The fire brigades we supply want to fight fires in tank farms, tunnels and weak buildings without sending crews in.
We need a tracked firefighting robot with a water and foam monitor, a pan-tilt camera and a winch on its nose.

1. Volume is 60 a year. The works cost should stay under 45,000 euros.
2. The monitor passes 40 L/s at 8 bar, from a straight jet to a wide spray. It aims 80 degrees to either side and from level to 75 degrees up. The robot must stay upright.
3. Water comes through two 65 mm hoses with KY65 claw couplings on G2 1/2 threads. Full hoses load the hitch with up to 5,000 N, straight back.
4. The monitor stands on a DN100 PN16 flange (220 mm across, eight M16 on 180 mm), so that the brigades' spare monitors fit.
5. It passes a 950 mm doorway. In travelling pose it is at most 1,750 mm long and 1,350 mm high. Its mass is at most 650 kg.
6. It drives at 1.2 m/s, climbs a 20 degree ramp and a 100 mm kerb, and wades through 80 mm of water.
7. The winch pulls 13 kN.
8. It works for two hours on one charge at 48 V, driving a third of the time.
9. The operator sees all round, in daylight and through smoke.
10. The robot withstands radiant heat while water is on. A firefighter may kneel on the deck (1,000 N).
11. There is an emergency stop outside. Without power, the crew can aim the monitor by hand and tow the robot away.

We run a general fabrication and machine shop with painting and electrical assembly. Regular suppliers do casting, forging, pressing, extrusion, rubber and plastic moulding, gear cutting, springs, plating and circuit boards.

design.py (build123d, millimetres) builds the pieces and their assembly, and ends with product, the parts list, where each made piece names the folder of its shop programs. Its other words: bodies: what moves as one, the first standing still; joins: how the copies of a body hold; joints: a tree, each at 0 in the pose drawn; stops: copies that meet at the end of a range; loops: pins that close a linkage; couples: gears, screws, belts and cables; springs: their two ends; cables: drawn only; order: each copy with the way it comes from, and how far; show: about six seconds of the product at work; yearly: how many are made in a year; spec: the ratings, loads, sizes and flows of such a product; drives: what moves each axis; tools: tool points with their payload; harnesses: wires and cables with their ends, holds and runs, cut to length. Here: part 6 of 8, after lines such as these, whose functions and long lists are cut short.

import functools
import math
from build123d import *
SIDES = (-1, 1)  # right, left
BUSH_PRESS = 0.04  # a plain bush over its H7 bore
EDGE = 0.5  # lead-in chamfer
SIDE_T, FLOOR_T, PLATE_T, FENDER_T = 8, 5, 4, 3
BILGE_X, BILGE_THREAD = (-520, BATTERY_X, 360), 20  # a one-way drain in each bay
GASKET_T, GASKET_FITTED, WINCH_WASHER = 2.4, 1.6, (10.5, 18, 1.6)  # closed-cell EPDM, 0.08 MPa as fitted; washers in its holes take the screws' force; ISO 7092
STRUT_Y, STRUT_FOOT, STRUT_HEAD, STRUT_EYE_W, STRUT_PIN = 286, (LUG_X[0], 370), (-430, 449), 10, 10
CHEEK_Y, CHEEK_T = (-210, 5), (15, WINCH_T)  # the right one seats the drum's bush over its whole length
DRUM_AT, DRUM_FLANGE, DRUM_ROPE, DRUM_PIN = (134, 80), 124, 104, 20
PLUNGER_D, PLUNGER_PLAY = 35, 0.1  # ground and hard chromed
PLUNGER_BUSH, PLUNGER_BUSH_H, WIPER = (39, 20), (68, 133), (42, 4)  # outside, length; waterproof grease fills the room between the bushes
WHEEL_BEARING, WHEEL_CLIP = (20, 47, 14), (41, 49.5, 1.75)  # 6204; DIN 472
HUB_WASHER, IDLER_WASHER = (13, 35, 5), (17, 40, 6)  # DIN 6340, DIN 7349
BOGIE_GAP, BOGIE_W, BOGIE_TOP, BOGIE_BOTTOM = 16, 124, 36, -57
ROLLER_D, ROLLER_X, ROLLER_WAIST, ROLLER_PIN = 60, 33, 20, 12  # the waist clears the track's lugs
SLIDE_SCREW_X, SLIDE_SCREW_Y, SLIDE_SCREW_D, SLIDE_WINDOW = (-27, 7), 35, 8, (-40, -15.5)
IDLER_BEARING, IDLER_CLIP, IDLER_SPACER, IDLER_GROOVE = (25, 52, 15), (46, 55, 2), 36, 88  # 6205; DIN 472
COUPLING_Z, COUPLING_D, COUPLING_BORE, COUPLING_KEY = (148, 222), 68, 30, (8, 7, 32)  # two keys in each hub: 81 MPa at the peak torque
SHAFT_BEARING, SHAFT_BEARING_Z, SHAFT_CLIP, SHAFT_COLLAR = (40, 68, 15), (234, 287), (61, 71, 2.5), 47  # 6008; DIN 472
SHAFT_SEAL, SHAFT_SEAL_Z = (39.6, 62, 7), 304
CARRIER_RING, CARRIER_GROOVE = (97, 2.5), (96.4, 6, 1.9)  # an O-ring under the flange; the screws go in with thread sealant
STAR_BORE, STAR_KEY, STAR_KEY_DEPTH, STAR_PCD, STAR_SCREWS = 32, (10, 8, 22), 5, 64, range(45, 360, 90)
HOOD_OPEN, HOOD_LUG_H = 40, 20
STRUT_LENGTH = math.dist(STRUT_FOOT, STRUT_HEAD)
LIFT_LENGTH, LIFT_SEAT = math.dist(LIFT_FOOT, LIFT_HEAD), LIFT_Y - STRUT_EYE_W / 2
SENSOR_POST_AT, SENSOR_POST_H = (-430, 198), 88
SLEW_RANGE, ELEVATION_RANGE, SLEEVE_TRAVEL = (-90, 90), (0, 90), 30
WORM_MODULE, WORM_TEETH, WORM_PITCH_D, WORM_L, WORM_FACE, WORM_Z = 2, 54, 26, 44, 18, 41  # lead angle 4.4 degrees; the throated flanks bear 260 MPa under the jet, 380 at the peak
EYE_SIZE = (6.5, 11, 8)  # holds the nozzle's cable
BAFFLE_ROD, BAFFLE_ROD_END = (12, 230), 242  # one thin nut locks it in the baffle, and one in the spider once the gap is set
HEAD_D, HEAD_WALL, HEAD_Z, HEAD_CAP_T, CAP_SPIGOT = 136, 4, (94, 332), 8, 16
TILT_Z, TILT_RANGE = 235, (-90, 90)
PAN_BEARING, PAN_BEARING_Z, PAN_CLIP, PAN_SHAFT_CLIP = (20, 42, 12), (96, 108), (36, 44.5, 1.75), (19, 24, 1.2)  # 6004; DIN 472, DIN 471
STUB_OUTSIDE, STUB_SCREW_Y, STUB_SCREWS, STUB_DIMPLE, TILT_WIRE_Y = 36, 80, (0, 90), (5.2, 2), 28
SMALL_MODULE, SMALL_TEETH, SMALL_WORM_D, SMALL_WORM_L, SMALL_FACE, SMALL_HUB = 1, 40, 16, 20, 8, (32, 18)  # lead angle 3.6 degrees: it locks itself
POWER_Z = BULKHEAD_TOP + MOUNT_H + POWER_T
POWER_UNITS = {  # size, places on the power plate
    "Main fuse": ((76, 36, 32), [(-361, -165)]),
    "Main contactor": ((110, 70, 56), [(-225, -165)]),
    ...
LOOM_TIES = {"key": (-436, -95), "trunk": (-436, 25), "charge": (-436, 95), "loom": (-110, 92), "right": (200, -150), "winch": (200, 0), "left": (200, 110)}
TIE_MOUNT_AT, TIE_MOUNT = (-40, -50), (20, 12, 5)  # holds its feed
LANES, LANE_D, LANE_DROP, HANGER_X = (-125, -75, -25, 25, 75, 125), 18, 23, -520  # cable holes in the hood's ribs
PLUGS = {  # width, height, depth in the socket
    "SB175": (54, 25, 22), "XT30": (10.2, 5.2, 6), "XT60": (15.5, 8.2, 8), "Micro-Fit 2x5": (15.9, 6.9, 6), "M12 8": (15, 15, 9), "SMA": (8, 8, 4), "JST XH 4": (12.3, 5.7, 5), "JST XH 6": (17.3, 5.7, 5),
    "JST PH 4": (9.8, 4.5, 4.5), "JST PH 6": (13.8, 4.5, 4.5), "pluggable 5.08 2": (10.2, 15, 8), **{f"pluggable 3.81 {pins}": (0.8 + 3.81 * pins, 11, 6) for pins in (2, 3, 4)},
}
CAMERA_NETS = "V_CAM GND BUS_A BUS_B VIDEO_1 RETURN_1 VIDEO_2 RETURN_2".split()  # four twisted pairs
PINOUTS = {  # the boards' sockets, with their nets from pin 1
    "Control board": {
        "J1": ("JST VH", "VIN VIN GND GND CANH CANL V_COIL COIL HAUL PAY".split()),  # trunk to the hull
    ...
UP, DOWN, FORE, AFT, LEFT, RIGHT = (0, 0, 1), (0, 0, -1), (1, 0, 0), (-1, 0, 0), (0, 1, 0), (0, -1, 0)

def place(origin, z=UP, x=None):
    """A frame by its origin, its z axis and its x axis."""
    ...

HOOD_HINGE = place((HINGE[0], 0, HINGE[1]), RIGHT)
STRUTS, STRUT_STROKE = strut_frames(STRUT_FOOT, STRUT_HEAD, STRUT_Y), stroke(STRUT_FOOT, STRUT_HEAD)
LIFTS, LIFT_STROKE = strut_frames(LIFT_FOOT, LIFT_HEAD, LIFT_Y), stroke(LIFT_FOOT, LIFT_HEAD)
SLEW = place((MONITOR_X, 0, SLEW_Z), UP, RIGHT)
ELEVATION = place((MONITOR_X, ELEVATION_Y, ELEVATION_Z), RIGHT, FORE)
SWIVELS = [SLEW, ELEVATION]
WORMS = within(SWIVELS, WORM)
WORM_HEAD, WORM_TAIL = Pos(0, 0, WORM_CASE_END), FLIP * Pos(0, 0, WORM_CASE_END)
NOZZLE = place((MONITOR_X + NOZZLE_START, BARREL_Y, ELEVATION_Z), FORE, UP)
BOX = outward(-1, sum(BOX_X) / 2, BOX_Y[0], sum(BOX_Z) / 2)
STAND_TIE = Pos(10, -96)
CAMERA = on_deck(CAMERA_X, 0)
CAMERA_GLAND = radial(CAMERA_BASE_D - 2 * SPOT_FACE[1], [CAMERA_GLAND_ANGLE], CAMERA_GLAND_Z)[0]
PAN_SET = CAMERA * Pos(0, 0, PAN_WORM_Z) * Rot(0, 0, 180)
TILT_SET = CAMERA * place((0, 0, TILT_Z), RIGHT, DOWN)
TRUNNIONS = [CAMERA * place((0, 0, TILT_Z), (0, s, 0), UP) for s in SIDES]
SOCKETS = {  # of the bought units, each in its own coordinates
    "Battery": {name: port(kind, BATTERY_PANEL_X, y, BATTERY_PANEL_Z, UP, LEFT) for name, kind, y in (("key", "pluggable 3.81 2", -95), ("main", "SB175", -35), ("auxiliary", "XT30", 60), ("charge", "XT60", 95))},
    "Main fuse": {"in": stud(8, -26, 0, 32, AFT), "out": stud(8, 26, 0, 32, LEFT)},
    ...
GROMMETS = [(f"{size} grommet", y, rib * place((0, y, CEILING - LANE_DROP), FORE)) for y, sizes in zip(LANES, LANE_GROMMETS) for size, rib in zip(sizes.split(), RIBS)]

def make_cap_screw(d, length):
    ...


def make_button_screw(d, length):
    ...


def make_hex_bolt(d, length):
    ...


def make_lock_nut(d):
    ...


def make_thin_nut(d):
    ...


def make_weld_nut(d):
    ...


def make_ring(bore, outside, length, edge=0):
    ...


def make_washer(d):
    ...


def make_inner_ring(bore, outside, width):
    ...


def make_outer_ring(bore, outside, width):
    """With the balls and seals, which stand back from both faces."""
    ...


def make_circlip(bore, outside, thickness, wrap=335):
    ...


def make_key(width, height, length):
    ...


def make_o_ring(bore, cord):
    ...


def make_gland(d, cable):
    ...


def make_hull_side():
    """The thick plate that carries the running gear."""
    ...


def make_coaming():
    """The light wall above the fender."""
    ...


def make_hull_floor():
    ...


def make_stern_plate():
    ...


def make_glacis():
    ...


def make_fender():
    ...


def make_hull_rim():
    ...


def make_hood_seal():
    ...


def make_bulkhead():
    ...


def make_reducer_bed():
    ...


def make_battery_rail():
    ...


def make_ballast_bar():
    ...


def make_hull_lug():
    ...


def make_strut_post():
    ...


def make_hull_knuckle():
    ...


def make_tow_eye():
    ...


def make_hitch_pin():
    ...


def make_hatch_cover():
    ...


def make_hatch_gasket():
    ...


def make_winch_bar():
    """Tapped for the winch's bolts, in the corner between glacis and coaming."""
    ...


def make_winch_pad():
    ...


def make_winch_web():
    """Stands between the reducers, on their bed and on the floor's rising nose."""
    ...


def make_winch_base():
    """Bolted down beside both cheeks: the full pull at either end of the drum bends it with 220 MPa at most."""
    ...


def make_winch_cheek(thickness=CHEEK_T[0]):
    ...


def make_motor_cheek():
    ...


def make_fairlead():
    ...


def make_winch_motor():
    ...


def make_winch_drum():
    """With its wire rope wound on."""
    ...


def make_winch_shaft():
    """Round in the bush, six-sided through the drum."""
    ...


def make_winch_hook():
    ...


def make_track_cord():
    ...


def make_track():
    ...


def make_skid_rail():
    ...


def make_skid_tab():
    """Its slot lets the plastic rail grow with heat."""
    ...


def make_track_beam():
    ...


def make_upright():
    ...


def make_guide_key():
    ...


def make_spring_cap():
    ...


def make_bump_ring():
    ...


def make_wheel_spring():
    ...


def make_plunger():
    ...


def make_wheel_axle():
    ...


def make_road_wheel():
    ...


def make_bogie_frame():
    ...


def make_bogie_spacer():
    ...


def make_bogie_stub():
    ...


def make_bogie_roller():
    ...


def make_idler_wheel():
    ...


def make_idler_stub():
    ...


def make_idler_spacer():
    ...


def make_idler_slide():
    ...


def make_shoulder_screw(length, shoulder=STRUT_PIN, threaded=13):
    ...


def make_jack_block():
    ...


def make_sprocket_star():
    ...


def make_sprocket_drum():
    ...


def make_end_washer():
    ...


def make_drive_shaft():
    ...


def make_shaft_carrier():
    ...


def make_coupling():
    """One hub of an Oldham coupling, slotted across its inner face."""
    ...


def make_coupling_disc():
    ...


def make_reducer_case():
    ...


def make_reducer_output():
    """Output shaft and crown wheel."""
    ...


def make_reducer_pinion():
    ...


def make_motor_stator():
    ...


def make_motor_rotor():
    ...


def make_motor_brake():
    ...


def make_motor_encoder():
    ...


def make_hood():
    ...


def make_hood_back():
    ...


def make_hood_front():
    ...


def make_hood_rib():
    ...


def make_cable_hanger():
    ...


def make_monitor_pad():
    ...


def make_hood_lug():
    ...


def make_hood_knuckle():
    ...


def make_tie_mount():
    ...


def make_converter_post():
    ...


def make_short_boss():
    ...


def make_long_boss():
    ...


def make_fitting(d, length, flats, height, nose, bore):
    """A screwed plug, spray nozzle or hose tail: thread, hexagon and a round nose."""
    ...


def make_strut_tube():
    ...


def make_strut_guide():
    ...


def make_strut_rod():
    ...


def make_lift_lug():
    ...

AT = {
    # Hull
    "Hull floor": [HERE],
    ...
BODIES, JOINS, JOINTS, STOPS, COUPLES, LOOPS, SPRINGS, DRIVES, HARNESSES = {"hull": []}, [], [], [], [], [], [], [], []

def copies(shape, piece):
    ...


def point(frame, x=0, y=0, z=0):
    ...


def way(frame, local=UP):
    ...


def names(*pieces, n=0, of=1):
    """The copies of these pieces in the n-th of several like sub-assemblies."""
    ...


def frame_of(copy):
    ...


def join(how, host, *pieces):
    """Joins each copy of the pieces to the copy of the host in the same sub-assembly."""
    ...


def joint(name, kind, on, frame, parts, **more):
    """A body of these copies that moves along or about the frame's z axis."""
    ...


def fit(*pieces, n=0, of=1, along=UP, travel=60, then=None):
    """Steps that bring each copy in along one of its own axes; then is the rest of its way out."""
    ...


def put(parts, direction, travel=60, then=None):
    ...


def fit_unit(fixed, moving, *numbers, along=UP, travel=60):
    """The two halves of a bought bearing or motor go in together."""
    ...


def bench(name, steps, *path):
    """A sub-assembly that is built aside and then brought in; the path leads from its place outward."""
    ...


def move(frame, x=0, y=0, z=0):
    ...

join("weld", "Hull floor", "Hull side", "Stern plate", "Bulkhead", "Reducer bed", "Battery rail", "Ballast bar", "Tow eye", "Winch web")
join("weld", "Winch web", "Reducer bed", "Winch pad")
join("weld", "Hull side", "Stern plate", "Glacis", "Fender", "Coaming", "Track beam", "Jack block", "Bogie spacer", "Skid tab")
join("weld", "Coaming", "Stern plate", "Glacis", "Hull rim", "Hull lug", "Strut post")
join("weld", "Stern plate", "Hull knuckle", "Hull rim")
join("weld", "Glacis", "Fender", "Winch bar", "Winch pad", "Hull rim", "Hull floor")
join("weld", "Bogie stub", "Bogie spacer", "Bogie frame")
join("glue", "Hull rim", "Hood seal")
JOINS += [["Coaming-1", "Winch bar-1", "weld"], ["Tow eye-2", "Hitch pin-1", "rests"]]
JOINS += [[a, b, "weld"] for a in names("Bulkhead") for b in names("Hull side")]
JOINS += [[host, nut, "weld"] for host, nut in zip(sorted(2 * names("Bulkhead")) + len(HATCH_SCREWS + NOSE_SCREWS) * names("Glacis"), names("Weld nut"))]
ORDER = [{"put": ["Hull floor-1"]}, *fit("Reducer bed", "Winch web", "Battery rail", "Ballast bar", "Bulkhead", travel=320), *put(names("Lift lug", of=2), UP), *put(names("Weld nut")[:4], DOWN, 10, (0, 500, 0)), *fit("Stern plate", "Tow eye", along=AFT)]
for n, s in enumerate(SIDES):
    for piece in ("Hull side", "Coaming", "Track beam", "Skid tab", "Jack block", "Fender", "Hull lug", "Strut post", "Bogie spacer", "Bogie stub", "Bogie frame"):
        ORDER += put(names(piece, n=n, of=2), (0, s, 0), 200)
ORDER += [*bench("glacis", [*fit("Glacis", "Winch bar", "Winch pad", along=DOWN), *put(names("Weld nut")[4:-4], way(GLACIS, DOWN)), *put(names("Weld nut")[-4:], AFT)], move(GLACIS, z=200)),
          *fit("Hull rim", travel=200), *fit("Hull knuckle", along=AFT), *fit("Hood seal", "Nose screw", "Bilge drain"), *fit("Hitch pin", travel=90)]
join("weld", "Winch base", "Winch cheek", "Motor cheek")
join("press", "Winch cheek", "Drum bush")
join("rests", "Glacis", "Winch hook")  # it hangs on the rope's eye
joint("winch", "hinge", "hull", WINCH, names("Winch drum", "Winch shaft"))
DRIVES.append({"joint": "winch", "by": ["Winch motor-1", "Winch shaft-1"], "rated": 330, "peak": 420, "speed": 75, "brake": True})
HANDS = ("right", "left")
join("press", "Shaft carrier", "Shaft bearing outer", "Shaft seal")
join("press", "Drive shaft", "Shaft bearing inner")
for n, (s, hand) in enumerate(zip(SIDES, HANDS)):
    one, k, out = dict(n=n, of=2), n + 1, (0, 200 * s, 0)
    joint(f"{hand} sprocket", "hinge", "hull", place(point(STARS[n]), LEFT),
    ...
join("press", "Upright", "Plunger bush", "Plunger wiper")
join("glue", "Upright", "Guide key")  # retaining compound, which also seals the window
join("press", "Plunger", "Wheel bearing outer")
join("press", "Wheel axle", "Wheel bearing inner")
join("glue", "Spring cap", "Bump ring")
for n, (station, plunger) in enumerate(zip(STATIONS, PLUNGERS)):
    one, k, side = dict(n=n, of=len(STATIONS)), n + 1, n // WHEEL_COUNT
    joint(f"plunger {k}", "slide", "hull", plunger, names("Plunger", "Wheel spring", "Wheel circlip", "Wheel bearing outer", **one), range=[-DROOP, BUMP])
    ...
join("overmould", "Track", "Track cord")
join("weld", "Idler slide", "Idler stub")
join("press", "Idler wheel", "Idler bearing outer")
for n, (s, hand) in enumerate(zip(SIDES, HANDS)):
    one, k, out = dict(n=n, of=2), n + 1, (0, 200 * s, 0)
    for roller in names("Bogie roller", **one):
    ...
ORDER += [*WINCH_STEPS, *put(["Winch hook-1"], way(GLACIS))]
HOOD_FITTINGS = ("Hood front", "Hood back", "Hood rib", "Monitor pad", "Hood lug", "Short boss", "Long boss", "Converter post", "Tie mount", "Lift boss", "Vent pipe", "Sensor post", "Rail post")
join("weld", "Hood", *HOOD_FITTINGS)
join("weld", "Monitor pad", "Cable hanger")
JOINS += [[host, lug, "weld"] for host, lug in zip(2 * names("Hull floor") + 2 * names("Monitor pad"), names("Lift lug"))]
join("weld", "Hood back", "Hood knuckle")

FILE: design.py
join("weld", "Vent pipe", "Vent cap")
join("weld", "Sensor box", "Sensor post", "Sensor box back", "Sensor box front")
join("weld", "Sprinkler rail", "Rail post", "Spray boss", "Inlet boss")
join("weld", "Bin shell", "Bin back", "Bin front")
JOINS += [[host, nut, "weld"] for host, nut in zip(4 * names("Hood front") + 3 * names("Hood"), names("Hood nut"))]
join("rests", "Hood", "Console")  # the operator takes it off before the robot drives or the hood opens
BOLT_OUT = 360 * 24
for bolt in names("Hood bolt"):
    joint(bolt.lower(), "screw", "hull", frame_of(bolt), [bolt], pitch=1.5, range=[0, BOLT_OUT], comes_out=True)
joint("hood", "hinge", "hull", HOOD_HINGE,
      names("Hood", *HOOD_FITTINGS, "Hood knuckle", "Hood nut", "Cable hanger", "Vent cap", "Sensor box", "Sensor box back", "Sensor box front", "Gas sensor", "Control antenna", "Video antenna", "Bin shell", "Bin back", "Bin front",
            "Bin screw", "Bin plate", "Bin plate screw", "Sprinkler rail", "Spray boss", "Inlet boss", "Spray nozzle", "Rail plug", "Hose tail seal", "Hose tail", "Lamp bracket", "Lamp bracket screw", "Lamp", "Lamp glass", "Lamp screw", "Console",
            "Lift head screw") + names("Strut screw", "Lift lug", n=1, of=2),
      range=[0, HOOD_OPEN], after={bolt.lower(): BOLT_OUT for bolt in names("Hood bolt")})
STOPS += [{"joint": "hood", "at": 0, "between": ["Hood lug-2", "Hull lug-1"]}, {"joint": "hood", "at": HOOD_OPEN, "between": ["Strut rod-1", "Strut guide-1"]}]
for n, (strut, hand) in enumerate(zip(STRUTS, HANDS)):
    joint(f"{hand} strut", "hinge", "hull", place(point(strut), LEFT), names("Strut tube", "Strut guide", n=n, of=2))
    joint(f"{hand} strut rod", "slide", f"{hand} strut", strut, names("Strut rod", n=n, of=2), range=[0, STRUT_STROKE])
    LOOPS.append({"between": [f"{hand} strut rod", "hood"], "at": point(strut, z=STRUT_LENGTH), "axis": LEFT})
    joint(f"{hand} lift", "hinge", "hull", place(point(LIFTS[n]), LEFT), names("Lift rod", n=n, of=2))
    joint(f"{hand} lift tube", "slide", f"{hand} lift", LIFTS[n], names("Lift tube", n=n, of=2), range=[0, LIFT_STROKE])
    LOOPS.append({"between": [f"{hand} lift tube", "hood"], "at": point(LIFTS[n], z=LIFT_LENGTH), "axis": LEFT})
HOOD_STEPS = [*fit("Hood"), *fit("Hood rib", "Monitor pad", "Cable hanger", along=DOWN, travel=160), *fit("Hood front", along=FORE), *fit("Hood back", "Hood knuckle", along=AFT), *fit("Hood lug", along=LEFT),
              *fit("Hood nut", travel=15, then=(0, 0, -160)), *put(names("Lift lug", n=1, of=2), DOWN, 160), *put(names("Lift boss", "Converter post", "Tie mount"), DOWN, 160),
              *fit("Short boss", "Long boss", "Rail post", travel=160), *bench("rail", fit("Sprinkler rail", "Spray boss", "Inlet boss"), (0, 0, 160)),
              *bench("vent", fit("Vent pipe", "Vent cap"), (0, 0, 100)), *bench("sensor box", fit("Sensor post", "Sensor box", "Sensor box back", "Sensor box front"), (0, 0, 100)),
              *fit("Spray nozzle", travel=20), *fit("Rail plug", "Gas sensor", "Video antenna", "Lamp bracket", "Lamp bracket screw"), *fit("Hose tail seal", "Hose tail", of=2),
              *fit_unit("Lamp", "Lamp glass", 0, 1, travel=100), *fit("Lamp screw", travel=20)]

# Monitor: each worm set turns 54 to 1 at an efficiency of 0.32 to 0.4. The jet passes 52 mm beside the slew axis: with friction it asks 96 N m of the 130 at hand
VALVE_UNIT = "2/2 water solenoid valve 24 V 8 W, 16 bar, closed at rest"
SLEW_UNIT = "brushless planetary gear motor 58 mm, 24 V 5.5 A, 135 rpm, 7.5 N m, with spring brake and hand release, multi-turn absolute encoder and CAN driver, IP67"
ELEVATION_UNIT = "right-angle gear motor 64 mm, 24 V 3 A, 90 rpm, 5 N m, hollow shaft 14, with spring brake and hand release, multi-turn absolute encoder and CAN driver, IP67"
NOZZLE_UNIT = "electric linear actuator 24 V 1 A, 500 N, 8 mm/s, stroke 30, with end switches, IP67"
join("weld", "Manifold bottom", "Manifold wall", "Manifold stay", "Manifold back")
join("weld", "Manifold top", "Manifold wall", "Manifold stay", "Manifold back", "Manifold flange", "Box stand")
join("weld", "Manifold back", "Manifold wall", "Inlet nipple")
join("weld", "Box shell", "Box back", "Box front", "Box frame")
join("weld", "Elbow", "Outlet nipple", "Cable eye")
JOINS += [[half, f"Swivel spindle-{k}", "clamp"] for k, axis in ((1, "Slew"), (2, "Elevation")) for half in (f"Hub clamp-{k}", f"{axis} clamp cap-1")]
join("press", "Stop pin", "Swivel cover")
join("press", "Worm tail tube", "Tail seal")
join("press", "Swivel spindle", "Swivel bearing inner")
join("press", "Worm shaft", "Worm bearing inner", "Handwheel pin")
join("glue", "Foam collar", "Foam barrel")
JOINS += [[f"Swivel bearing outer-{2 * n + k}", f"{host}-{n + 1}", "press"] for n in (0, 1) for k, host in ((1, "Swivel housing"), (2, "Swivel cover"))]
SWIVEL_FIXED = ("Swivel housing", "Swivel cover", "Swivel ring", "Seal carrier", "Rotary seal", "Grease nipple", "Stop pin", "Tie screw", "Swivel bearing outer", "Worm bearing outer", "Worm cap screw")
SWIVEL_TURNING = ("Swivel spindle", "Swivel bearing inner", "Swivel circlip", "Swivel key", "Worm wheel", "Hub ring", "Hub clamp", "Hub key", "Clamp screw")
WORM_TURNING = ("Worm shaft", "Worm bearing inner", "Handwheel", "Handwheel pin")
BODIES["hood"] += names("Manifold bottom", "Manifold wall", "Manifold stay", "Manifold top", "Manifold back", "Manifold flange", "Manifold bolt", "Inlet nipple", "Hose coupling", "Drain valve", "Flange gasket", "Monitor base",
                        "Flange washer", "Flange bolt", "Feed pipe", "Spray valve", "Valve coil", "Box stand", "Box shell", "Box back", "Box front", "Box frame", "Box gasket", "Box lid", "Box lid screw", "Box screw",
                        "Box lid washer", "Box screw seal", "Worm tail tube", "Tail seal", "Motor adapter", "Adapter screw", "Slew motor", "Slew motor screw") + names(*SWIVEL_FIXED, of=2) + ["Face seal-1"]
joint("slew", "hinge", "hood", SLEW, names(*SWIVEL_TURNING, of=2) + names(*SWIVEL_FIXED, n=1, of=2) + ["Face seal-2"]
      + names("Riser", "Slew clamp cap", "Worm end cap", "Elevation motor", "Elevation motor screw"), range=list(SLEW_RANGE))
joint("elevation", "hinge", "slew", ELEVATION, names(*SWIVEL_TURNING, n=1, of=2)
      + names("Elbow", "Elevation clamp cap", "Cable eye", "Pressure gauge", "Outlet nipple", "Nozzle ring", "Nozzle body", "Spider", "Baffle rod", "Baffle nut", "Baffle", "Sleeve ring", "Sleeve guide", "Nozzle actuator", "Saddle screw"),
      range=list(ELEVATION_RANGE))
joint("sleeve", "slide", "elevation", NOZZLE, names("Pattern sleeve", "Foam collar", "Foam barrel", "Foam screw", "Nozzle actuator rod", "Sleeve screw"), range=[-SLEEVE_TRAVEL, 0])
joint("slew worm", "hinge", "hood", WORMS[0], names(*WORM_TURNING, of=2) + names("Slew motor shaft"))
joint("elevation worm", "hinge", "slew", WORMS[1], names(*WORM_TURNING, n=1, of=2) + names("Elevation motor hub", "Worm key"))
COUPLES += [{"follows": f"{axis} worm", "drive": axis, "ratio": -WORM_TEETH, "between": [f"Worm shaft-{k}", f"Worm wheel-{k}"]} for k, axis in ((1, "slew"), (2, "elevation"))]
STOPS += [{"joint": axis.lower(), "at": end, "between": [half, f"Stop pin-{k}"]} for k, axis, ends in ((1, "Slew", SLEW_RANGE), (2, "Elevation", ELEVATION_RANGE))
          for end, half in zip(ends, (f"{axis} clamp cap-1", f"Hub clamp-{k}"))]
# The encoders count on without power, so the controller knows the aim after the handwheels were used. The sleeve has no brake: its actuator's screw locks itself
DRIVES += [{"joint": "slew", "by": names("Slew motor", "Slew motor shaft"), "rated": 130, "peak": 170, "speed": 15, "brake": True},
           {"joint": "elevation", "by": names("Elevation motor", "Elevation motor hub"), "rated": 108, "peak": 130, "speed": 10, "brake": True},
           {"joint": "sleeve", "by": names("Nozzle actuator", "Nozzle actuator rod"), "rated": 500, "peak": 700, "speed": 8, "brake": True}]


def swivel_steps(n, axis):
    one, frame = dict(n=n, of=2), SWIVELS[n]
    spindle = [*fit("Swivel spindle", **one), *fit_unit("Swivel bearing outer", "Swivel bearing inner", 2 * n + 1, along=DOWN, travel=80), *fit("Swivel key", **one),
               *fit("Worm wheel", **one, along=DOWN, travel=70), *fit_unit("Swivel bearing outer", "Swivel bearing inner", 2 * n, along=DOWN), *fit("Swivel circlip", **one, along=DOWN)]
    return [*fit("Face seal", **one),
            *bench(f"{axis} swivel", [*fit("Swivel housing", **one), *bench(f"{axis} spindle", spindle, move(frame, z=100)),
                                      *bench(f"{axis} cover", fit("Swivel cover", "Swivel ring", **one), move(frame, z=60)), *fit("Stop pin", "Grease nipple", **one),
                                      *bench(f"{axis} seals", fit("Seal carrier", "Rotary seal", **one), move(frame, z=-40)),
                                      {**fit("Worm shaft", **one, along=DOWN, travel=150)[0], "lead": math.pi * WORM_MODULE, "at": point(WORMS[n])},
                                      *fit_unit("Worm bearing outer", "Worm bearing inner", 2 * n, 2 * n + 1, travel=110)], move(frame, z=150)),
            *fit("Tie screw", **one, travel=90), *fit("Hub ring", **one)]


def clamp_steps(n, cap):
    keys = [step for k, along in enumerate((RIGHT, LEFT)) for step in fit("Hub key", n=2 * n + k, of=4, along=along, travel=40, then=move(SWIVELS[n], x=-120))]
    return [*keys, *fit(cap, along=AFT, travel=120), *fit("Clamp screw", n=n, of=2, travel=120)]


HOOD_STEPS += [*bench("manifold", fit("Manifold bottom", "Manifold stay", "Manifold wall", "Manifold top", "Manifold back", "Inlet nipple", "Manifold flange", "Box stand", travel=100), (0, 0, 2), (-400, 0, 0)),
               *fit("Manifold bolt", "Drain valve", "Hose coupling", "Flange gasket", "Monitor base", "Flange washer", "Flange bolt", "Feed pipe", travel=100), *fit_unit("Spray valve", "Valve coil"), *fit("Hose tail seal", "Hose tail", n=1, of=2),
               *swivel_steps(0, "slew"), *bench("tail tube", fit("Worm tail tube", "Tail seal", along=DOWN), move(WORMS[0] * WORM_TAIL, z=100)),
               *fit("Worm cap screw", "Handwheel", "Handwheel pin", of=2, travel=26), *put(["Riser-1"], UP), *put(["Hub clamp-1"], RIGHT, 200), *clamp_steps(0, "Slew clamp cap"),
               *fit("Motor adapter", "Adapter screw", travel=25), *fit_unit("Slew motor", "Slew motor shaft", travel=25), *fit("Slew motor screw", travel=20),
               *swivel_steps(1, "elevation"), *bench("elbow", [*fit("Elbow", "Outlet nipple"), *put(["Cable eye-1"], DOWN)], (0, -100, 0)),
               {**put(["Hub clamp-2"], DOWN, 55, (-200, 0, 0))[0], "turn": {"at": point(ELEVATION), "axis": way(ELEVATION), "angle": -90}},
               *clamp_steps(1, "Elevation clamp cap"), *fit("Worm end cap", "Worm key"), *fit_unit("Elevation motor", "Elevation motor hub", travel=100), *fit("Elevation motor screw", travel=80),
               *fit("Worm cap screw", "Handwheel", "Handwheel pin", n=1, of=2, travel=26), *fit("Pressure gauge", "Nozzle ring"),
               *bench("nozzle", [*fit("Nozzle body"), *fit("Spider", along=DOWN),
                                 *bench("baffle", [*fit("Baffle rod"), *fit("Baffle nut", of=2, along=DOWN), *fit("Baffle")], move(NOZZLE, z=BAFFLE_ROD[1])),
                                 *fit("Baffle nut", n=1, of=2), *fit("Sleeve ring", "Sleeve guide", "Pattern sleeve", travel=230),
                                 *fit_unit("Nozzle actuator", "Nozzle actuator rod", along=FORE), *fit("Saddle screw", "Sleeve screw")], (100, 0, 0))]
BARREL_STEPS = [*bench("foam barrel", fit("Foam collar", "Foam barrel"), (100, 0, 0)), *fit("Foam screw")]

# Camera: each stepper has its own driver and absolute encoder, so only supply, bus and video pass the slip ring. Its bearings are sealed; pan plate and pod stubs are bedded in sealant
STEPPER_UNIT = "stepper motor NEMA 17, 0.25 N m, with bearings for 200 N of thrust, multi-turn absolute encoder and RS-485 driver, 24 V 0.3 A"
SLIP_RING_UNIT = "capsule slip ring 12.5 mm, 8 ways, 2 A, with two pairs for HD video"
join("weld", "Camera foot", "Camera base")
join("weld", "Head tube", "Head floor", "Tilt boss")
join("weld", "Pod tube", "Pod stub")
WINDOWS = ("Pod window", "Thermal window")
JOINS += [[bezel, window, "glue"] for bezel, window in zip(names("Pod bezel"), names(*WINDOWS))]  # bedded in silicone
join("snap", "Pan spindle", "Spindle circlip")
join("press", "Pan plate", "Pan bearing outer")
join("press", "Pan spindle", "Pan bearing inner")
join("glue", "Pan spindle", "Slip ring rotor")  # with silicone
join("press", "Tilt boss", "Tilt bearing outer")
join("press", "Tilt shaft", "Tilt bearing inner")
BODIES["hood"] += names("Camera foot", "Camera base", "Camera bolt", "Pan plate", "Pan plate screw", "Pan bearing outer", "Pan circlip", "Pan bracket", "Pan bracket screw", "Slip ring",
                        "Slip ring screw") + names("Stepper", "Stepper screw", of=2)
joint("pan", "hinge", "hood", CAMERA * Pos(0, 0, PAN_BEARING_Z[1]),
      names("Pan spindle", "Pan bearing inner", "Spindle circlip", "Slip ring rotor", "Head tube", "Head floor", "Head floor screw", "Head cap", "Head ring", "Head cap screw", "Tilt boss", "Tilt bearing outer",
            "Tilt plate", "Tilt post", "Tilt post screw") + names("Camera wheel", "Camera wheel screw", of=2) + names("Stepper", "Stepper screw", n=1, of=2))
joint("tilt", "hinge", "pan", TILT_SET,
      names("Tilt shaft", "Tilt stop screw", "Tilt bearing inner", "Pod stub", "Pod stub screw", "Pod tube", "Pod back", "Pod bezel", "Pod ring", *WINDOWS, "Pod screw", "Zoom camera", "Thermal imager", "Module screw", "Right sunshield", "Left sunshield",
            "Shield spacer", "Shield screw") + names("Camera wheel", "Camera wheel screw", n=1, of=2), range=list(TILT_RANGE))
STOPS += [{"joint": "tilt", "at": end, "between": ["Tilt stop screw-1", "Tilt boss-2"]} for end in TILT_RANGE]
for n, (axis, carrier, speed) in enumerate((("pan", "hood", 40), ("tilt", "pan", 20))):
    joint(f"{axis} worm", "hinge", carrier, AT["Camera worm"][n], names("Stepper shaft", "Camera worm", "Camera worm screw", n=n, of=2))
    COUPLES.append({"follows": f"{axis} worm", "drive": axis, "ratio": SMALL_TEETH, "between": [f"Camera worm-{n + 1}", f"Camera wheel-{n + 1}"]})
    DRIVES.append({"joint": axis, "by": names("Stepper", "Stepper shaft", n=n, of=2), "rated": 3.5, "peak": 4, "speed": speed, "brake": True})


def stepper_steps(n, carrier):
    return [*fit(carrier), *fit_unit("Stepper", "Stepper shaft", n, along=DOWN), *fit("Stepper screw", "Camera worm", "Camera worm screw", n=n, of=2)]


HOOD_STEPS += [*bench("camera base", fit("Camera foot", "Camera base"), (0, 0, 100)), *fit("Camera bolt")]
CAMERA_STEPS = [*bench("pan drive", [*fit("Pan plate"), *fit_unit("Pan bearing outer", "Pan bearing inner", 0, 1), *fit("Pan circlip", "Pan spindle", travel=90), *fit("Spindle circlip", along=DOWN),
                                    *fit("Camera wheel", of=2, along=DOWN), *fit("Camera wheel screw", of=2), *bench("pan motor", stepper_steps(0, "Pan bracket"), move(PAN_SET, y=-8), (0, 0, -70)),
                                    *fit("Pan bracket screw"), *fit_unit("Slip ring", "Slip ring rotor", along=DOWN), *fit("Slip ring screw")], (0, 0, 90)),
               *fit("Pan plate screw"), *bench("camera head", [*fit("Head tube"), *fit("Head floor", along=DOWN), *fit("Tilt boss")], (0, 0, 55), (300, 0, 0)), *fit("Head floor screw", "Tilt post", travel=200),
               *bench("tilt motor", stepper_steps(1, "Tilt plate"), (0, 0, 170)), *fit("Tilt post screw", travel=200),
               {"put": ["Camera wheel-2"], "path": [[8, 0, 0], [0, 0, 130]]}, *fit("Tilt shaft", along=DOWN, travel=190), *fit_unit("Tilt bearing outer", "Tilt bearing inner", 0, 1),
               *fit("Camera wheel screw", n=1, of=2, travel=100), *fit("Tilt stop screw", travel=100)]
for n, imager in enumerate(("Zoom camera", "Thermal imager")):
    one = dict(n=n, of=2)
    CAMERA_STEPS += [*bench(f"{HANDS[n]} pod", fit("Pod tube", "Pod stub", **one), move(TRUNNIONS[n], z=40)), *fit("Pod stub screw", **one),
                     *bench(imager.lower(), [*fit("Pod back", **one), *fit("Pod ring", n=2 * n, of=4), *fit(imager), *fit("Module screw", **one)], (-210, 0, 0))]
for n, hand in enumerate(HANDS):
    CAMERA_STEPS += bench(f"{hand} window", [*fit("Pod bezel", n=n, of=2), *fit("Pod ring", n=2 * n + 1, of=4, along=DOWN), *fit(WINDOWS[n], along=DOWN)], (40, 0, 0))
CAMERA_STEPS += [*bench("head cap", fit("Head cap", "Head ring", along=DOWN), (0, 0, 25)), *fit("Pod screw", "Shield spacer", "Head cap screw", travel=20),
                 *fit("Right sunshield", "Left sunshield", along=FORE), *fit("Shield screw")]

# Electrics, and the hood onto the hull
join("weld", "Box shell", "Weld bush")
BODIES["hood"] += names("Stop button", "Radio tray", "Tray screw", "Data radio", "Video radio", "Radio screw", "Control board", "Monitor board", "Standoff", "Weld bush", "Board screw", "Conduit gland", "Camera gland",
                        "Small gland", "Thin grommet", "Lead grommet", "Power grommet", "Trunk grommet", "Monitor converter", "Converter screw") + ["Panel nut-3"]
HOOD_STEPS += [*bench("monitor box", [*fit("Box shell", "Weld bush", travel=90), *fit("Box back", along=AFT), *fit("Box front", along=FORE), *fit("Box frame")], (0, -200, 0)),
               *fit("Box screw seal", "Box screw", "Control antenna", "Radio tray", "Tray screw", "Data radio", "Video radio", "Radio screw", "Standoff", "Control board", "Monitor board", "Board screw", "Stop button", travel=90),
               *put(["Panel nut-3"], RIGHT), *fit("Monitor converter", "Converter screw", travel=160), *fit("Thin grommet", "Lead grommet", "Power grommet", "Trunk grommet", travel=20, then=(0, 0, -150)),
               *fit("Conduit gland", "Camera gland", "Small gland"), *CAMERA_STEPS, *fit("Box gasket", "Box lid washer", "Box lid", "Box lid screw"), *BARREL_STEPS]
ORDER += fit_unit("Lift rod", "Lift tube", 0, 1, travel=300)  # their upper pins go in with the hood open on the hoist; the order fits it shut
ORDER += [{"put": [screw], "path": [[0, 26 * s, 0], [-60, 0, 0], [0, -120 * s, 0], [0, 0, 400]]} for s, screw in zip(SIDES, names("Lift foot screw"))]
ORDER += [*fit("Battery", "Battery bolt", "Rubber mount", "Power plate", "Plate screw", *POWER_UNITS, "Unit screw", travel=320), *fit("Key switch", "Charge socket"), *put(names("Panel nut")[:2], FORE, 130, (0, 0, 300)),
          *bench("hood", HOOD_STEPS, (0, 0, 300)), *fit("Hinge bolt", "Hinge nut", travel=45), *fit("Lift head screw", travel=90)]
for n, s in enumerate(SIDES):
    ORDER += put(names("Strut tube", "Strut guide", "Strut rod", n=n, of=2), (0, s, 0), 150)
ORDER += fit("Strut screw")
for n, s in enumerate(SIDES):
    ORDER += bench(f"{HANDS[n]} bin", fit("Bin back", "Bin shell", "Bin front", "Bin plate", "Bin plate screw", n=n, of=2), (0, 100 * s, 0))
ORDER += [*fit("Bin screw", "Hood bolt", travel=40), *fit("Console", travel=80, then=(0, 500, 0))]


# ---------------------------------------------------------------- Wiring. A run lists its ends, holds, free lengths and the points that the fitter leads it by
COLOURS = "brown blue white black green yellow grey pink red violet orange grey-pink".split()
NUMBERED = {"keyed": "numbered sleeve"}
IN_HULL, IN_HOOD = "Panel nut-2", names("Small gland")[-1]  # the steps after which they are wired


def terminal(copy, name):
    kind, spot = SOCKETS[copy.rpartition("-")[0]][name]
    mouth = frame_of(copy) * spot * Pos(0, 0, PLUGS[kind][-1] if kind in PLUGS else 0)
    out, row = (FORE, UP) if kind.startswith("ring") else (UP, FORE)
    return {"on": copy, "by": kind, "at": point(mouth), "out": way(mouth, out), "row": way(mouth, row)}


def header(board, reference):
    return {"board": f"{board} board-1", "ref": reference, "fitted_in_place": True} | NUMBERED


def gripped(copy, z=12):
    return {"by": copy, "at": point(frame_of(copy), z=z), "along": way(frame_of(copy))}


def tied(copy, at, along=FORE):
    return {"tie": copy, "at": list(at), "along": list(along)}


def bridge(name, d):
    return tied("Power plate-1", (*LOOM_TIES[name], POWER_Z + d / 2))


def lanes(k):
    """The grommets of one lane: in the front rib, the back rib and the hanger."""
    return [{"by": f"{piece}-{AT[piece].index(spot) + 1}", "at": point(spot), "along": FORE} for piece, y, spot in GROMMETS if y == LANES[k]]


def cable(kind, d, nets, amps, to="b"):
    return {"kind": kind, "d": d, "from": "a", "to": to, "cores": [[net, str(k + 1), str(k + 1), COLOURS[k], amps if k < 2 else 0.1] for k, net in enumerate(nets)]}


def can_pair(a, b, first, second):
    """The CAN bus from two neighbouring pins to two others."""
    return {"kind": "2x0.34 twisted pair", "d": 3.2, "from": a, "to": b, "cores": [[net, str(first + k), str(second + k), colour, 0.1] for k, (net, colour) in enumerate((("CANH", "yellow"), ("CANL", "green")))]}


def harness(name, after, ends, *runs, wires=(), cables=(), covers=()):
    holds = []
    for stop in (stop for run in runs for stop in run if isinstance(stop, dict) and stop not in holds):
        holds.append(stop)
    vias = [[f"h{holds.index(stop) + 1}" if isinstance(stop, dict) else stop for stop in run] for run in runs]
    HARNESSES.append({"name": name, "after": after, "ends": ends if isinstance(ends, dict) else dict(zip("abcdef", ends)), "holds": {f"h{k + 1}": hold for k, hold in enumerate(holds)},
                      "runs": [{"via": via, "cover": cover} for via, cover in zip(vias, covers)] + vias[len(covers):], "wires": list(wires), "cables": list(cables)})


def link(name, net, a, b, size, amps, *run):
    """One wire with a ring terminal at each end."""
    harness(name, IN_HULL, (terminal(*a), terminal(*b)), ["a", *run, "b"], wires=[[net, "a.1", "b.1", size, amps]])


def spur(name, board, reference, far, kind, d, amps, *run):
    """One cable from a board's socket, pin for pin."""
    harness(name, IN_HOOD, (header(board, reference), terminal(*far)), ["a", *run, "b"], cables=[cable(kind, d, PINOUTS[f"{board} board"][reference][1], amps)])


# The 48 V side, on the power plate
harness("Battery leads", IN_HULL, (terminal("Battery-1", "main"), terminal("Main fuse-1", "in"), terminal("Distributor-1", "-")),
        ["a", 375, (-370, -70, 520), (-450, -140, 505), (-482, -162, 460), "b"], ["a", 250, (-300, -25, 500), (-220, -35, 450), "c"],
        wires=[["BAT+", "a.1", "b.1", "35 mm2 silicone red", 86], ["BAT-", "a.2", "c.1", "35 mm2 silicone black", 86]])
link("Fuse link", "FUSED", ("Main fuse-1", "out"), ("Main contactor-1", "in"), "35 mm2 silicone red", 86, 200, (-290, -80, 440))
link("Contactor link", "+48V", ("Main contactor-1", "out"), ("Distributor-1", "+"), "35 mm2 silicone red", 86, 145)
for outlet, unit, size, amps, lengths in (("right", "Track driver-1", 10, 43, (145, 135)), ("winch", "Winch contactor-1", 4, 18, (125, 125)), ("left", "Track driver-2", 10, 43, (135, 145))):
    for pole, colour, length in zip("+-", ("red", "black"), lengths):
        link(f"{outlet.title()} feed, {colour}", outlet.upper() + pole, ("Distributor-1", outlet + pole), (unit, pole), f"{size} mm2 silicone {colour}", amps, length)
harness("Key lead", IN_HULL, (terminal("Battery-1", "key"), terminal("Key switch-1", "contacts") | {"pitch": 8}), ["a", 140, (-370, -95, 430), bridge("key", 5), 245, (-520, -105, 380), "b"],
        cables=[cable("2x0.5 cable", 5, ("KEY_1", "KEY_2"), 0.1)])
harness("Charge lead", IN_HULL, (terminal("Battery-1", "charge"), terminal("Charge socket-1", "contacts") | {"pitch": 8}), ["a", 145, (-370, 95, 435), bridge("charge", 9), 255, (-520, 105, 380), "b"],
        wires=[["CHARGE+", "a.1", "b.1", "AWG12 red", 20], ["CHARGE-", "a.2", "b.2", "AWG12 black", 20]], covers=["sleeve"])
harness("Converter lead", IN_HULL, (terminal("Battery-1", "auxiliary"), terminal("Converter-1", "in")), ["a", 205, (-345, 100, 440), (-325, 168, 418), "b"],
        wires=[["AUX+", "a.1", "b.1", "AWG16 red", 8], ["AUX-", "a.2", "b.2", "AWG16 black", 8]], covers=["sleeve"])

for k, (s, hand) in enumerate(zip(SIDES, HANDS), 1):
    driver, fork = f"Track driver-{k}", {"at": [215, s * 100, 438], "along": [1, -0.5 * s, -0.3]}
    harness(f"{hand.title()} motor", IN_HULL, (terminal(f"Motor stator-{k}", "phases") | {"pitch": 7}, *(terminal(driver, phase) for phase in "UVW")),
            ["a", 250, (350, s * 75, 332), (300, s * 58, 385), fork], [fork, 105, "b"], [fork, 96, "c"], [fork, 105, "d"],
            wires=[[f"{hand.upper()}_{phase}", f"a.{pin}", f"{stud}.1", f"10 mm2 silicone {colour}", 36] for pin, (phase, stud, colour) in enumerate(zip("UVW", "bcd", ("brown", "black", "grey")), 1)], covers=["braid"])
    harness(f"{hand.title()} encoder and brake", IN_HULL, (terminal(driver, "motor"), terminal(f"Motor encoder-{k}", "socket"), terminal(f"Motor brake-{k}", "coil")),
            ["a", 56.5, bridge(hand, 7.5), 160, (272, s * 105, 385), "b"], [bridge(hand, 7.5), 210, (290, s * 135, 385), (326, s * 102, 345), "c"],
            cables=[cable("8x0.14 screened cable", 5.6, "+5V 0V A /A B /B Z /Z".split(), 0.2)], wires=[["BRAKE+", "a.9", "c.1", "0.5 mm2 red", 0.8], ["BRAKE-", "a.10", "c.2", "0.5 mm2 blue", 0.8]])
strip = {"body": "hull", "by": "strip", "at": [LOOM_TIES["winch"][0] - 20, 0, POWER_Z + 6], "along": AFT}
harness("Winch lead", IN_HULL, (terminal("Winch motor-1", "lead"), strip, terminal("Winch contactor-1", "1"), terminal("Winch contactor-1", "2")),
        ["a", 250, (715, 170, 535), (680, 210, 495), gripped("Winch gland-1"), 566, (590, 205, 345), (420, 160, 375), (290, 20, 395), bridge("winch", 10), 20, "b"], ["b", 95, "c"], ["b", 95, "d"],
        cables=[cable("2x4 round rubber cable", 10.2, ("WINCH_1", "WINCH_2"), 18)], wires=[["WINCH_1", "b.1", "c.1", "4 mm2 brown", 18], ["WINCH_2", "b.2", "d.1", "4 mm2 blue", 18]])

# The trunk crosses the hood's hinge in a loop, and is plugged to the hull's loom with the hood open; the order fits the hood shut
TRUNK = [(net, f"{size} mm2 {colour}", amps) for net, size, colour, amps in zip(PINOUTS["Control board"]["J1"][1], [1] * 4 + [0.5] * 6, "red red black black yellow green orange grey white brown".split(), [2.5] * 4 + [0.1, 0.1, 0.6] + [0.2] * 3)]
INLINE = {"body": "hull", "by": "Deutsch 12", "at": [-275, LANES[3], POWER_Z + 9], "row": LEFT}
MONITOR_FEED = [("MONITOR+", 11, 1, "AWG16 red"), ("MONITOR-", 12, 2, "AWG16 black")]  # 48 V: its pins in the trunk's plug, and at either end
front, back, hanger = lanes(3)
harness("Trunk", IN_HOOD, (header("Control", "J1"), INLINE | {"out": AFT, "mates": "Hull loom.plug", "after": "@hood"}, terminal("Monitor converter-1", "in")),
        ["a", 200, (205, 27, 485), front, 280, back, 365, hanger, 320, (-585, 25, 480), (-520, 25, 405), bridge("trunk", 9) | {"after": "@hood"}, 140, "b"],
        [back, 175, (-90, 14, 548), tied("Tie mount-1", point(frame_of("Tie mount-1"), z=TIE_MOUNT[2] + 3.2), RIGHT), 215, (-20, -110, 530), (5, -145, 480), "c"],
        wires=[[net, f"a.{pin}", f"b.{pin}", wire, amps] for pin, (net, wire, amps) in enumerate(TRUNK, 1) if "CAN" not in net] + [[net, f"b.{pin}", f"c.{end}", wire, 7] for net, pin, end, wire in MONITOR_FEED],
        cables=[can_pair("a", "b", 5, 5)], covers=["braid", "sleeve"])
fork, coils = bridge("loom", 9), {"at": [-45, 45, POWER_Z + 10], "along": RIGHT}
harness("Hull loom", IN_HULL, {"plug": INLINE | {"out": FORE, "mates": "Trunk.b"}, "supply": terminal("Converter-1", "out"), "bus": terminal("Track driver-2", "left bus"), "main": terminal("Main contactor-1", "coil"), "winch": terminal("Winch contactor-1", "coils") | NUMBERED,
                               "monitor": terminal("Distributor-1", "monitor")},
        ["plug", 175, (-190, 80, 400), fork], [coils, 260, (-62, -70, 402), (-100, -138, 405), "main"], [fork, 130, (-62, 113, 404), "supply"], [fork, 110, (-60, 140, 402), "bus"], [fork, 90, coils, 65, "winch"],
        [fork, 205, (-72, 88, 430), (-105, 68, 478), "monitor"],
        wires=[[net, f"plug.{pin}", to, wire, amps] for pin, ((net, wire, amps), to) in enumerate(zip(TRUNK, "supply.1 supply.2 supply.3 supply.4 bus.1 bus.2 main.1 main.2 winch.2 winch.3".split()), 1) if "CAN" not in net]
        + [["V_COIL", "main.3", "winch.1", "0.5 mm2 orange", 0.2], ["ENABLE", "main.4", "bus.3", "0.5 mm2 violet", 0.1]]
        + [[net, f"plug.{pin}", f"monitor.{end}", wire, 7] for net, pin, end, wire in MONITOR_FEED], cables=[can_pair("plug", "bus", 5, 1)], covers=["braid", "braid"])
harness("Driver link", IN_HULL, (terminal("Track driver-2", "right bus") | NUMBERED, terminal("Track driver-1", "left bus") | NUMBERED), ["a", 245, (-70, 0, 405), "b"],
        wires=[["ENABLE", "a.3", "b.3", "0.5 mm2 violet", 0.1]], cables=[can_pair("a", "b", 1, 1)], covers=["sleeve"])

# Under the hood
front, back = lanes(2)
harness("Stop lead", IN_HOOD, (header("Control", "J3"), terminal("Stop button-1", "contacts") | {"pitch": 8}), ["a", 185, (210, -22, 495), front, 280, back, 330, (-240, -10, 520), (-252, 100, 500), "b"],
        wires=[["STOP", "a.1", "b.1", "AWG16 red", 0.6], ["RUN", "a.2", "b.2", "AWG16 orange", 0.6]], covers=["sleeve"])
front, back = lanes(1)
harness("Monitor lead", IN_HOOD, (header("Control", "J2"), header("Monitor", "J1"), terminal("Monitor converter-1", "out"), header("Monitor", "J6")),
        [gripped("Conduit gland-1"), 200, (-295, -195, 660), (-278, -168, 725), gripped("Conduit gland-2")],
        ["a", 190, (210, -50, 495), front, 280, back, 260, (-260, -130, 530), (-300, -190, 535), gripped("Conduit gland-1")], [gripped("Conduit gland-2"), 90, (-385, -172, 762), "b"],
        [back, 190, (-122, -85, 535), (-98, -135, 478), "c"], [gripped("Conduit gland-2"), 105, (-398, -176, 756), "d"],
        wires=[["V_NODE", "a.1", "b.1", "AWG20 orange", 0.5], ["GND", "a.2", "b.2", "AWG20 black", 0.5], ["+24V", "c.1", "d.1", "AWG12 silicone red", 12.2], ["GND", "c.2", "d.2", "AWG12 silicone black", 12.2]],
        cables=[can_pair("a", "b", 3, 3)], covers=["grey conduit 12", "braid"])
front, back = lanes(4)
spur("Gas sensor lead", "Control", "J4", ("Gas sensor-1", "lead"), "4x0.14 screened cable", 4.8, 0.1, 200, (210, 62, 490), front, 280, back, 560, (-380, 170, 535), (*SENSOR_POST_AT, 590), (*SENSOR_POST_AT, 670), (-390, 198, 703))
spur("Data radio lead", "Control", "J8", ("Data radio-1", "line"), "4x0.14 screened cable", 4.4, 0.3, 135, (330, -110, 478))
spur("Video radio lead", "Control", "J9", ("Video radio-1", "line"), "6x0.14 screened twisted-pair cable", 4.8, 0.5, 135, (330, 110, 478))
COAX = [{"kind": "RG58 coax", "d": 4.9, "from": "a", "to": "b", "amps": 0.2}]
front, back, hanger = lanes(0)
harness("Control aerial", IN_HOOD, (terminal("Data radio-1", "aerial"), terminal("Control antenna-1", "lead")), ["a", 135, front, 280, back, 365, hanger, 180, (-590, -160, 520), "b"], cables=COAX)
front, back = lanes(5)
harness("Video aerial", IN_HOOD, (terminal("Video radio-1", "aerial"), terminal("Video antenna-1", "lead")), ["a", 135, front, 280, back, 460, (-400, 185, 540), (-436, 198, 590), "b"], cables=COAX)
for k, (s, hand) in enumerate(zip(SIDES, HANDS), 1):
    spur(f"{hand.title()} lamp lead", "Control", f"J{5 + k}", (f"Lamp-{k}", "lead"), "2x0.34 grey PUR cable", 6.2, 0.9,
         235, (400, s * 52, 490), (465, s * 46, 525), gripped(f"Small gland-{k}"), 345, (490, s * 50, 650), (540, s * 65, 635), (562, s * 82, 560), (570, s * 125, 520))

# The monitor's cables hang in loops that take up its slew and elevation
spur("Slew lead", "Monitor", "J2", ("Slew motor-1", "lead"), "4x0.75 grey robot cable", 6.4, 5.5, 91, gripped("Small gland-3"), 225, (-605, -178, 722), (-595, -155, 684), (-570, -135, 710))
spur("Elevation lead", "Monitor", "J3", ("Elevation motor-1", "lead"), "4x0.75 grey robot cable", 6.4, 3, 88, gripped("Small gland-4"), 490, (-615, -168, 820), (-680, -95, 800), (-660, -25, 880), (-610, -39, 970))
spur("Nozzle lead", "Monitor", "J4", ("Nozzle actuator-1", "lead"), "2x0.34 grey robot cable", 6.2, 1, 81, gripped("Small gland-5"), 290, (-290, -185, 790), (-330, -145, 705), tied("Box stand-1", point(BOX * STAND_TIE, z=3.2)),
     750, (-560, -118, 684), (-710, -130, 760), (-685, -145, 910), (-550, -146, 995), gripped("Cable eye-1", EYE_SIZE[2] / 2), 215, (-345, -125, 1060))
spur("Valve lead", "Monitor", "J5", ("Valve coil-1", "lead"), "2x0.34 grey PUR cable", 6.2, 0.4, 125, (-410, -170, 823), gripped("Small gland-6"), 185, (-285, -110, 790), (-300, -55, 770))
harness("Sprinkler hose", IN_HOOD, (terminal("Hose tail-2", "nose"), terminal("Hose tail-1", "nose")), ["a", 360, (-185, 70, 722), (-195, 220, 715), "b"], cables=[{"kind": "grey stainless-braided PTFE hose", "d": 12, "from": "a", "to": "b"}])

# The camera: one cable to its base, and eight ways through the slip ring
strip = {"body": "hood", "by": "strip", "at": point(CAMERA * CAMERA_GLAND, z=-12), "along": way(CAMERA * CAMERA_GLAND)}
fork = {"at": [400, 15, 615], "along": RIGHT}
harness("Camera lead", IN_HOOD, (header("Control", "J5"), strip, terminal("Stepper-1", "line") | {"fitted_in_place": True}, terminal("Slip ring-1", "lugs") | {"pitch": 1.2}),
        ["a", 290, (365, 80, 465), (410, 185, 500), gripped("Camera gland-1"), 154, (405, 163, 650), gripped("Camera gland-2"), 24, "b", 70, fork, 180, (375, -42, 618), (322, -42, 630), "c"], [fork, 50, "d"],
        cables=[cable("8x0.25 grey screened twisted-pair cable", 7.9, CAMERA_NETS, 1)],
        wires=[[net, f"{a}.{k + 1}", f"{b}.{k + 1}", f"AWG26 {COLOURS[k]}", 1 if k < 2 else 0.1] for a, b, nets in (("b", "d", CAMERA_NETS), ("d", "c", CAMERA_NETS[:4])) for k, net in enumerate(nets)])
fork, potted = {"at": [372, 12, 742], "along": [0.6, 0.3, 0.7]}, {"by": "glue", "on": "Tilt shaft-1", "at": point(CAMERA, y=TILT_WIRE_Y, z=TILT_Z + 8), "along": UP}
taped = {"by": "tape", "on": "Head tube-1", "at": point(CAMERA, y=HEAD_D / 2 - HEAD_WALL - 1.7, z=TILT_Z + 52), "along": UP}
harness("Camera head", "@thermal imager", (terminal("Slip ring rotor-1", "leads") | {"pitch": 0.8}, *(terminal(*far) | {"fitted_in_place": True} for far in (("Stepper-2", "line"), ("Zoom camera-1", "line"), ("Thermal imager-1", "line")))),
        ["a", 120, (352, 0, 720), fork, 55, (378, 5, 762), "b"], [fork, 160, (392, 40, 810), taped, 125, (352, 42, 895), potted],
        *([potted, 200 - TILT_WIRE_Y * s, (352, TILT_WIRE_Y + s * 12, 815), (352, s * 104, 815), (350, s * 116, 845), far] for s, far in zip(SIDES, "cd")),
        wires=[[CAMERA_NETS[lead - 1], f"a.{lead}", f"{far}.{pin}", f"AWG28 PTFE {COLOURS[lead - 1]}", 0.3 if lead < 3 else 0.1]
               for far, leads in (("b", (1, 2, 3, 4)), ("c", (1, 2, 3, 4, 5, 6)), ("d", (1, 2, 7, 8))) for pin, lead in enumerate(leads, 1)], covers=["twisted"] * 4)

if __name__ == "__main__":
    assembly = Compound(children=[
        *copies(make_hull_floor(), "Hull floor"),  # Hull floor
        *copies(make_hull_side(), "Hull side"),  # Hull side
        *copies(make_coaming(), "Coaming"),  # Coaming
        *copies(make_stern_plate(), "Stern plate"),  # Stern plate
        *copies(make_glacis(), "Glacis"),  # Glacis
        *copies(make_winch_bar(), "Winch bar"),  # Winch bar
        *copies(make_winch_pad(), "Winch pad"),  # Winch pad
        *copies(make_winch_web(), "Winch web"),  # Winch web
        *copies(make_fender(), "Fender"),  # Fender
        *copies(make_hull_rim(), "Hull rim"),  # Hull rim
        *copies(make_hood_seal(), "Hood seal"),  # Hood seal
        *copies(make_bulkhead(), "Bulkhead"),  # Bulkhead
        *copies(make_weld_nut(6), "Weld nut"),  # Weld nut
        *copies(make_button_screw(6, 12), "Nose screw"),  # Nose screw
        *copies(make_reducer_bed(), "Reducer bed"),  # Reducer bed
        *copies(make_battery_rail(), "Battery rail"),  # Battery rail
        *copies(make_ballast_bar(), "Ballast bar"),  # Ballast bar
        *copies(make_hull_lug(), "Hull lug"),  # Hull lug
        *copies(make_strut_post(), "Strut post"),  # Strut post
        *copies(make_hull_knuckle(), "Hull knuckle"),  # Hull knuckle
        *copies(make_tow_eye(), "Tow eye"),  # Tow eye
        *copies(make_hitch_pin(), "Hitch pin"),  # Hitch pin
        *copies(make_fitting(BILGE_THREAD, FLOOR_T, 27, 4, 4, 10), "Bilge drain"),  # Bilge drain
        *copies(make_hatch_gasket(), "Hatch gasket"),  # Hatch gasket
        *copies(make_washer(6), "Hatch washer"),  # Hatch washer
        *copies(make_ring(*WINCH_WASHER), "Winch washer"),  # Winch washer
        *copies(make_hatch_cover(), "Hatch cover"),  # Hatch cover
        *copies(make_button_screw(6, 16), "Hatch screw"),  # Hatch screw
        *copies(make_winch_base(), "Winch base"),  # Winch base
        *copies(make_winch_cheek(), "Winch cheek"),  # Winch cheek
        *copies(make_motor_cheek(), "Motor cheek"),  # Motor cheek
        *copies(make_fairlead(), "Fairlead"),  # Fairlead
        *copies(make_button_screw(8, 14), "Fairlead screw"),  # Fairlead screw
        *copies(make_button_screw(8, 25), "Cheek screw"),  # Cheek screw
        *copies(make_hex_bolt(10, 30), "Winch bolt"),  # Winch bolt
        *copies(make_winch_motor(), "Winch motor"),  # Winch motor
        *copies(make_winch_drum(), "Winch drum"),  # Winch drum
        *copies(make_winch_shaft(), "Winch shaft"),  # Winch shaft
        *copies(make_ring(DRUM_PIN + 0.1, DRUM_PIN + 4 + BUSH_PRESS, CHEEK_T[0]), "Drum bush"),  # Drum bush
        *copies(make_button_screw(6, 16), "Winch screw"),  # Winch screw
        *copies(make_winch_hook(), "Winch hook"),  # Winch hook
        *copies(make_gland(20, 10.4), "Winch gland"),  # Winch gland
        *copies(make_track(), "Track"),  # Track
        *copies(make_track_cord(), "Track cord"),  # Track cord
        *copies(make_track_beam(), "Track beam"),  # Track beam
        *copies(make_skid_tab(), "Skid tab"),  # Skid tab
        *copies(make_skid_rail(), "Skid rail"),  # Skid rail
        *copies(make_button_screw(5, 16), "Skid screw"),  # Skid screw
        *copies(make_upright(), "Upright"),  # Upright
        *copies(make_cap_screw(8, 25), "Upright screw"),  # Upright screw
        *copies(make_plunger(), "Plunger"),  # Plunger
        *copies(make_ring(PLUNGER_D, PLUNGER_BUSH[0] + BUSH_PRESS, PLUNGER_BUSH[1], EDGE), "Plunger bush"),  # Plunger bush
        *copies(make_ring(PLUNGER_D - 0.5, *WIPER), "Plunger wiper"),  # Plunger wiper
        *copies(make_guide_key(), "Guide key"),  # Guide key
        *copies(make_wheel_spring(), "Wheel spring"),  # Wheel spring
        *copies(make_bump_ring(), "Bump ring"),  # Bump ring
        *copies(make_spring_cap(), "Spring cap"),  # Spring cap
        *copies(make_circlip(*WHEEL_CLIP), "Wheel circlip"),  # Wheel circlip
        *copies(make_outer_ring(*WHEEL_BEARING), "Wheel bearing outer"),  # Wheel bearing outer
        *copies(make_inner_ring(*WHEEL_BEARING), "Wheel bearing inner"),  # Wheel bearing inner
        *copies(make_wheel_axle(), "Wheel axle"),  # Wheel axle
        *copies(make_road_wheel(), "Road wheel"),  # Road wheel
        *copies(make_ring(*HUB_WASHER), "Hub washer"),  # Hub washer
        *copies(make_lock_nut(12), "Hub nut"),  # Hub nut
        *copies(make_bogie_spacer(), "Bogie spacer"),  # Bogie spacer
        *copies(make_bogie_frame(), "Bogie frame"),  # Bogie frame
        *copies(make_bogie_stub(), "Bogie stub"),  # Bogie stub
        *copies(make_bogie_roller(), "Bogie roller"),  # Bogie roller
        *copies(make_shoulder_screw(BOGIE_W - PLATE_T, ROLLER_PIN, 16), "Roller bolt"),  # Roller bolt
        *copies(make_lock_nut(10), "Roller nut"),  # Roller nut
        *copies(make_idler_slide(), "Idler slide"),  # Idler slide
        *copies(make_washer(SLIDE_SCREW_D), "Slide washer"),  # Slide washer
        *copies(make_hex_bolt(SLIDE_SCREW_D, 20), "Slide screw"),  # Slide screw
        *copies(make_jack_block(), "Jack block"),  # Jack block
        *copies(make_hex_bolt(8, 55), "Jack screw"),  # Jack screw
        *copies(make_thin_nut(8), "Jack nut"),  # Jack nut
        *copies(make_idler_stub(), "Idler stub"),  # Idler stub
        *copies(make_idler_wheel(), "Idler wheel"),  # Idler wheel
        *copies(make_idler_spacer(), "Idler spacer"),  # Idler spacer
        *copies(make_outer_ring(*IDLER_BEARING), "Idler bearing outer"),  # Idler bearing outer
        *copies(make_inner_ring(*IDLER_BEARING), "Idler bearing inner"),  # Idler bearing inner
        *copies(make_circlip(*IDLER_CLIP), "Idler circlip"),  # Idler circlip
        *copies(make_ring(*IDLER_WASHER), "Idler washer"),  # Idler washer
        *copies(make_lock_nut(16), "Idler nut"),  # Idler nut
        *copies(make_sprocket_star(), "Sprocket star"),  # Sprocket star
        *copies(make_sprocket_drum(), "Sprocket drum"),  # Sprocket drum
        *copies(make_cap_screw(8, 25), "Drum screw"),  # Drum screw
        *copies(make_end_washer(), "End washer"),  # End washer
        *copies(make_hex_bolt(12, 25), "End bolt"),  # End bolt
        *copies(make_key(*STAR_KEY), "Star key"),  # Star key
        *copies(make_drive_shaft(), "Drive shaft"),  # Drive shaft
        *copies(make_shaft_carrier(), "Shaft carrier"),  # Shaft carrier
        *copies(make_o_ring(*CARRIER_RING), "Carrier ring"),  # Carrier ring
        *copies(make_cap_screw(8, 20), "Carrier screw"),  # Carrier screw
        *copies(make_outer_ring(*SHAFT_BEARING), "Shaft bearing outer"),  # Shaft bearing outer
        *copies(make_inner_ring(*SHAFT_BEARING), "Shaft bearing inner"),  # Shaft bearing inner
        *copies(make_circlip(*SHAFT_CLIP), "Shaft circlip"),  # Shaft circlip
        *copies(make_ring(*SHAFT_SEAL), "Shaft seal"),  # Shaft seal
        *copies(make_coupling(), "Coupling"),  # Coupling
        *copies(make_coupling_disc(), "Coupling disc"),  # Coupling disc
        *copies(make_key(*COUPLING_KEY), "Coupling key"),  # Coupling key
        *copies(make_reducer_case(), "Reducer case"),  # Reducer case
        *copies(make_reducer_output(), "Reducer output"),  # Reducer output
        *copies(make_reducer_pinion(), "Reducer pinion"),  # Reducer pinion
        *copies(make_cap_screw(10, 25), "Reducer bolt"),  # Reducer bolt
        *copies(make_motor_stator(), "Motor stator"),  # Motor stator
        *copies(make_motor_rotor(), "Motor rotor"),  # Motor rotor
        *copies(make_motor_brake(), "Motor brake"),  # Motor brake
        *copies(make_motor_encoder(), "Motor encoder"),  # Motor encoder
        *copies(make_cap_screw(8, 25), "Motor screw"),  # Motor screw
        *copies(make_hood(), "Hood"),  # Hood
        *copies(make_hood_front(), "Hood front"),  # Hood front
        *copies(make_hood_back(), "Hood back"),  # Hood back
        *copies(make_hood_rib(), "Hood rib"),  # Hood rib
        *copies(make_cable_hanger(), "Cable hanger"),  # Cable hanger
        *copies(make_monitor_pad(), "Monitor pad"),  # Monitor pad
        *copies(make_hood_lug(), "Hood lug"),  # Hood lug
        *copies(make_weld_nut(8), "Hood nut"),  # Hood nut
        *copies(make_hex_bolt(10, 35), "Hood bolt"),  # Hood bolt
        *copies(make_hood_knuckle(), "Hood knuckle"),  # Hood knuckle
        *copies(make_cap_screw(10, 40), "Hinge bolt"),  # Hinge bolt
        *copies(make_lock_nut(10), "Hinge nut"),  # Hinge nut
        *copies(make_short_boss(), "Short boss"),  # Short boss
        *copies(make_long_boss(), "Long boss"),  # Long boss
        *copies(make_converter_post(), "Converter post"),  # Converter post
        *copies(make_tie_mount(), "Tie mount"),  # Tie mount
        *copies(make_strut_tube(), "Strut tube"),  # Strut tube
        *copies(make_strut_guide(), "Strut guide"),  # Strut guide
        *copies(make_strut_rod(), "Strut rod"),  # Strut rod
        *copies(make_shoulder_screw(STRUT_EYE_W), "Strut screw"),  # Strut screw
        *copies(make_lift_lug(), "Lift lug"),  # Lift lug
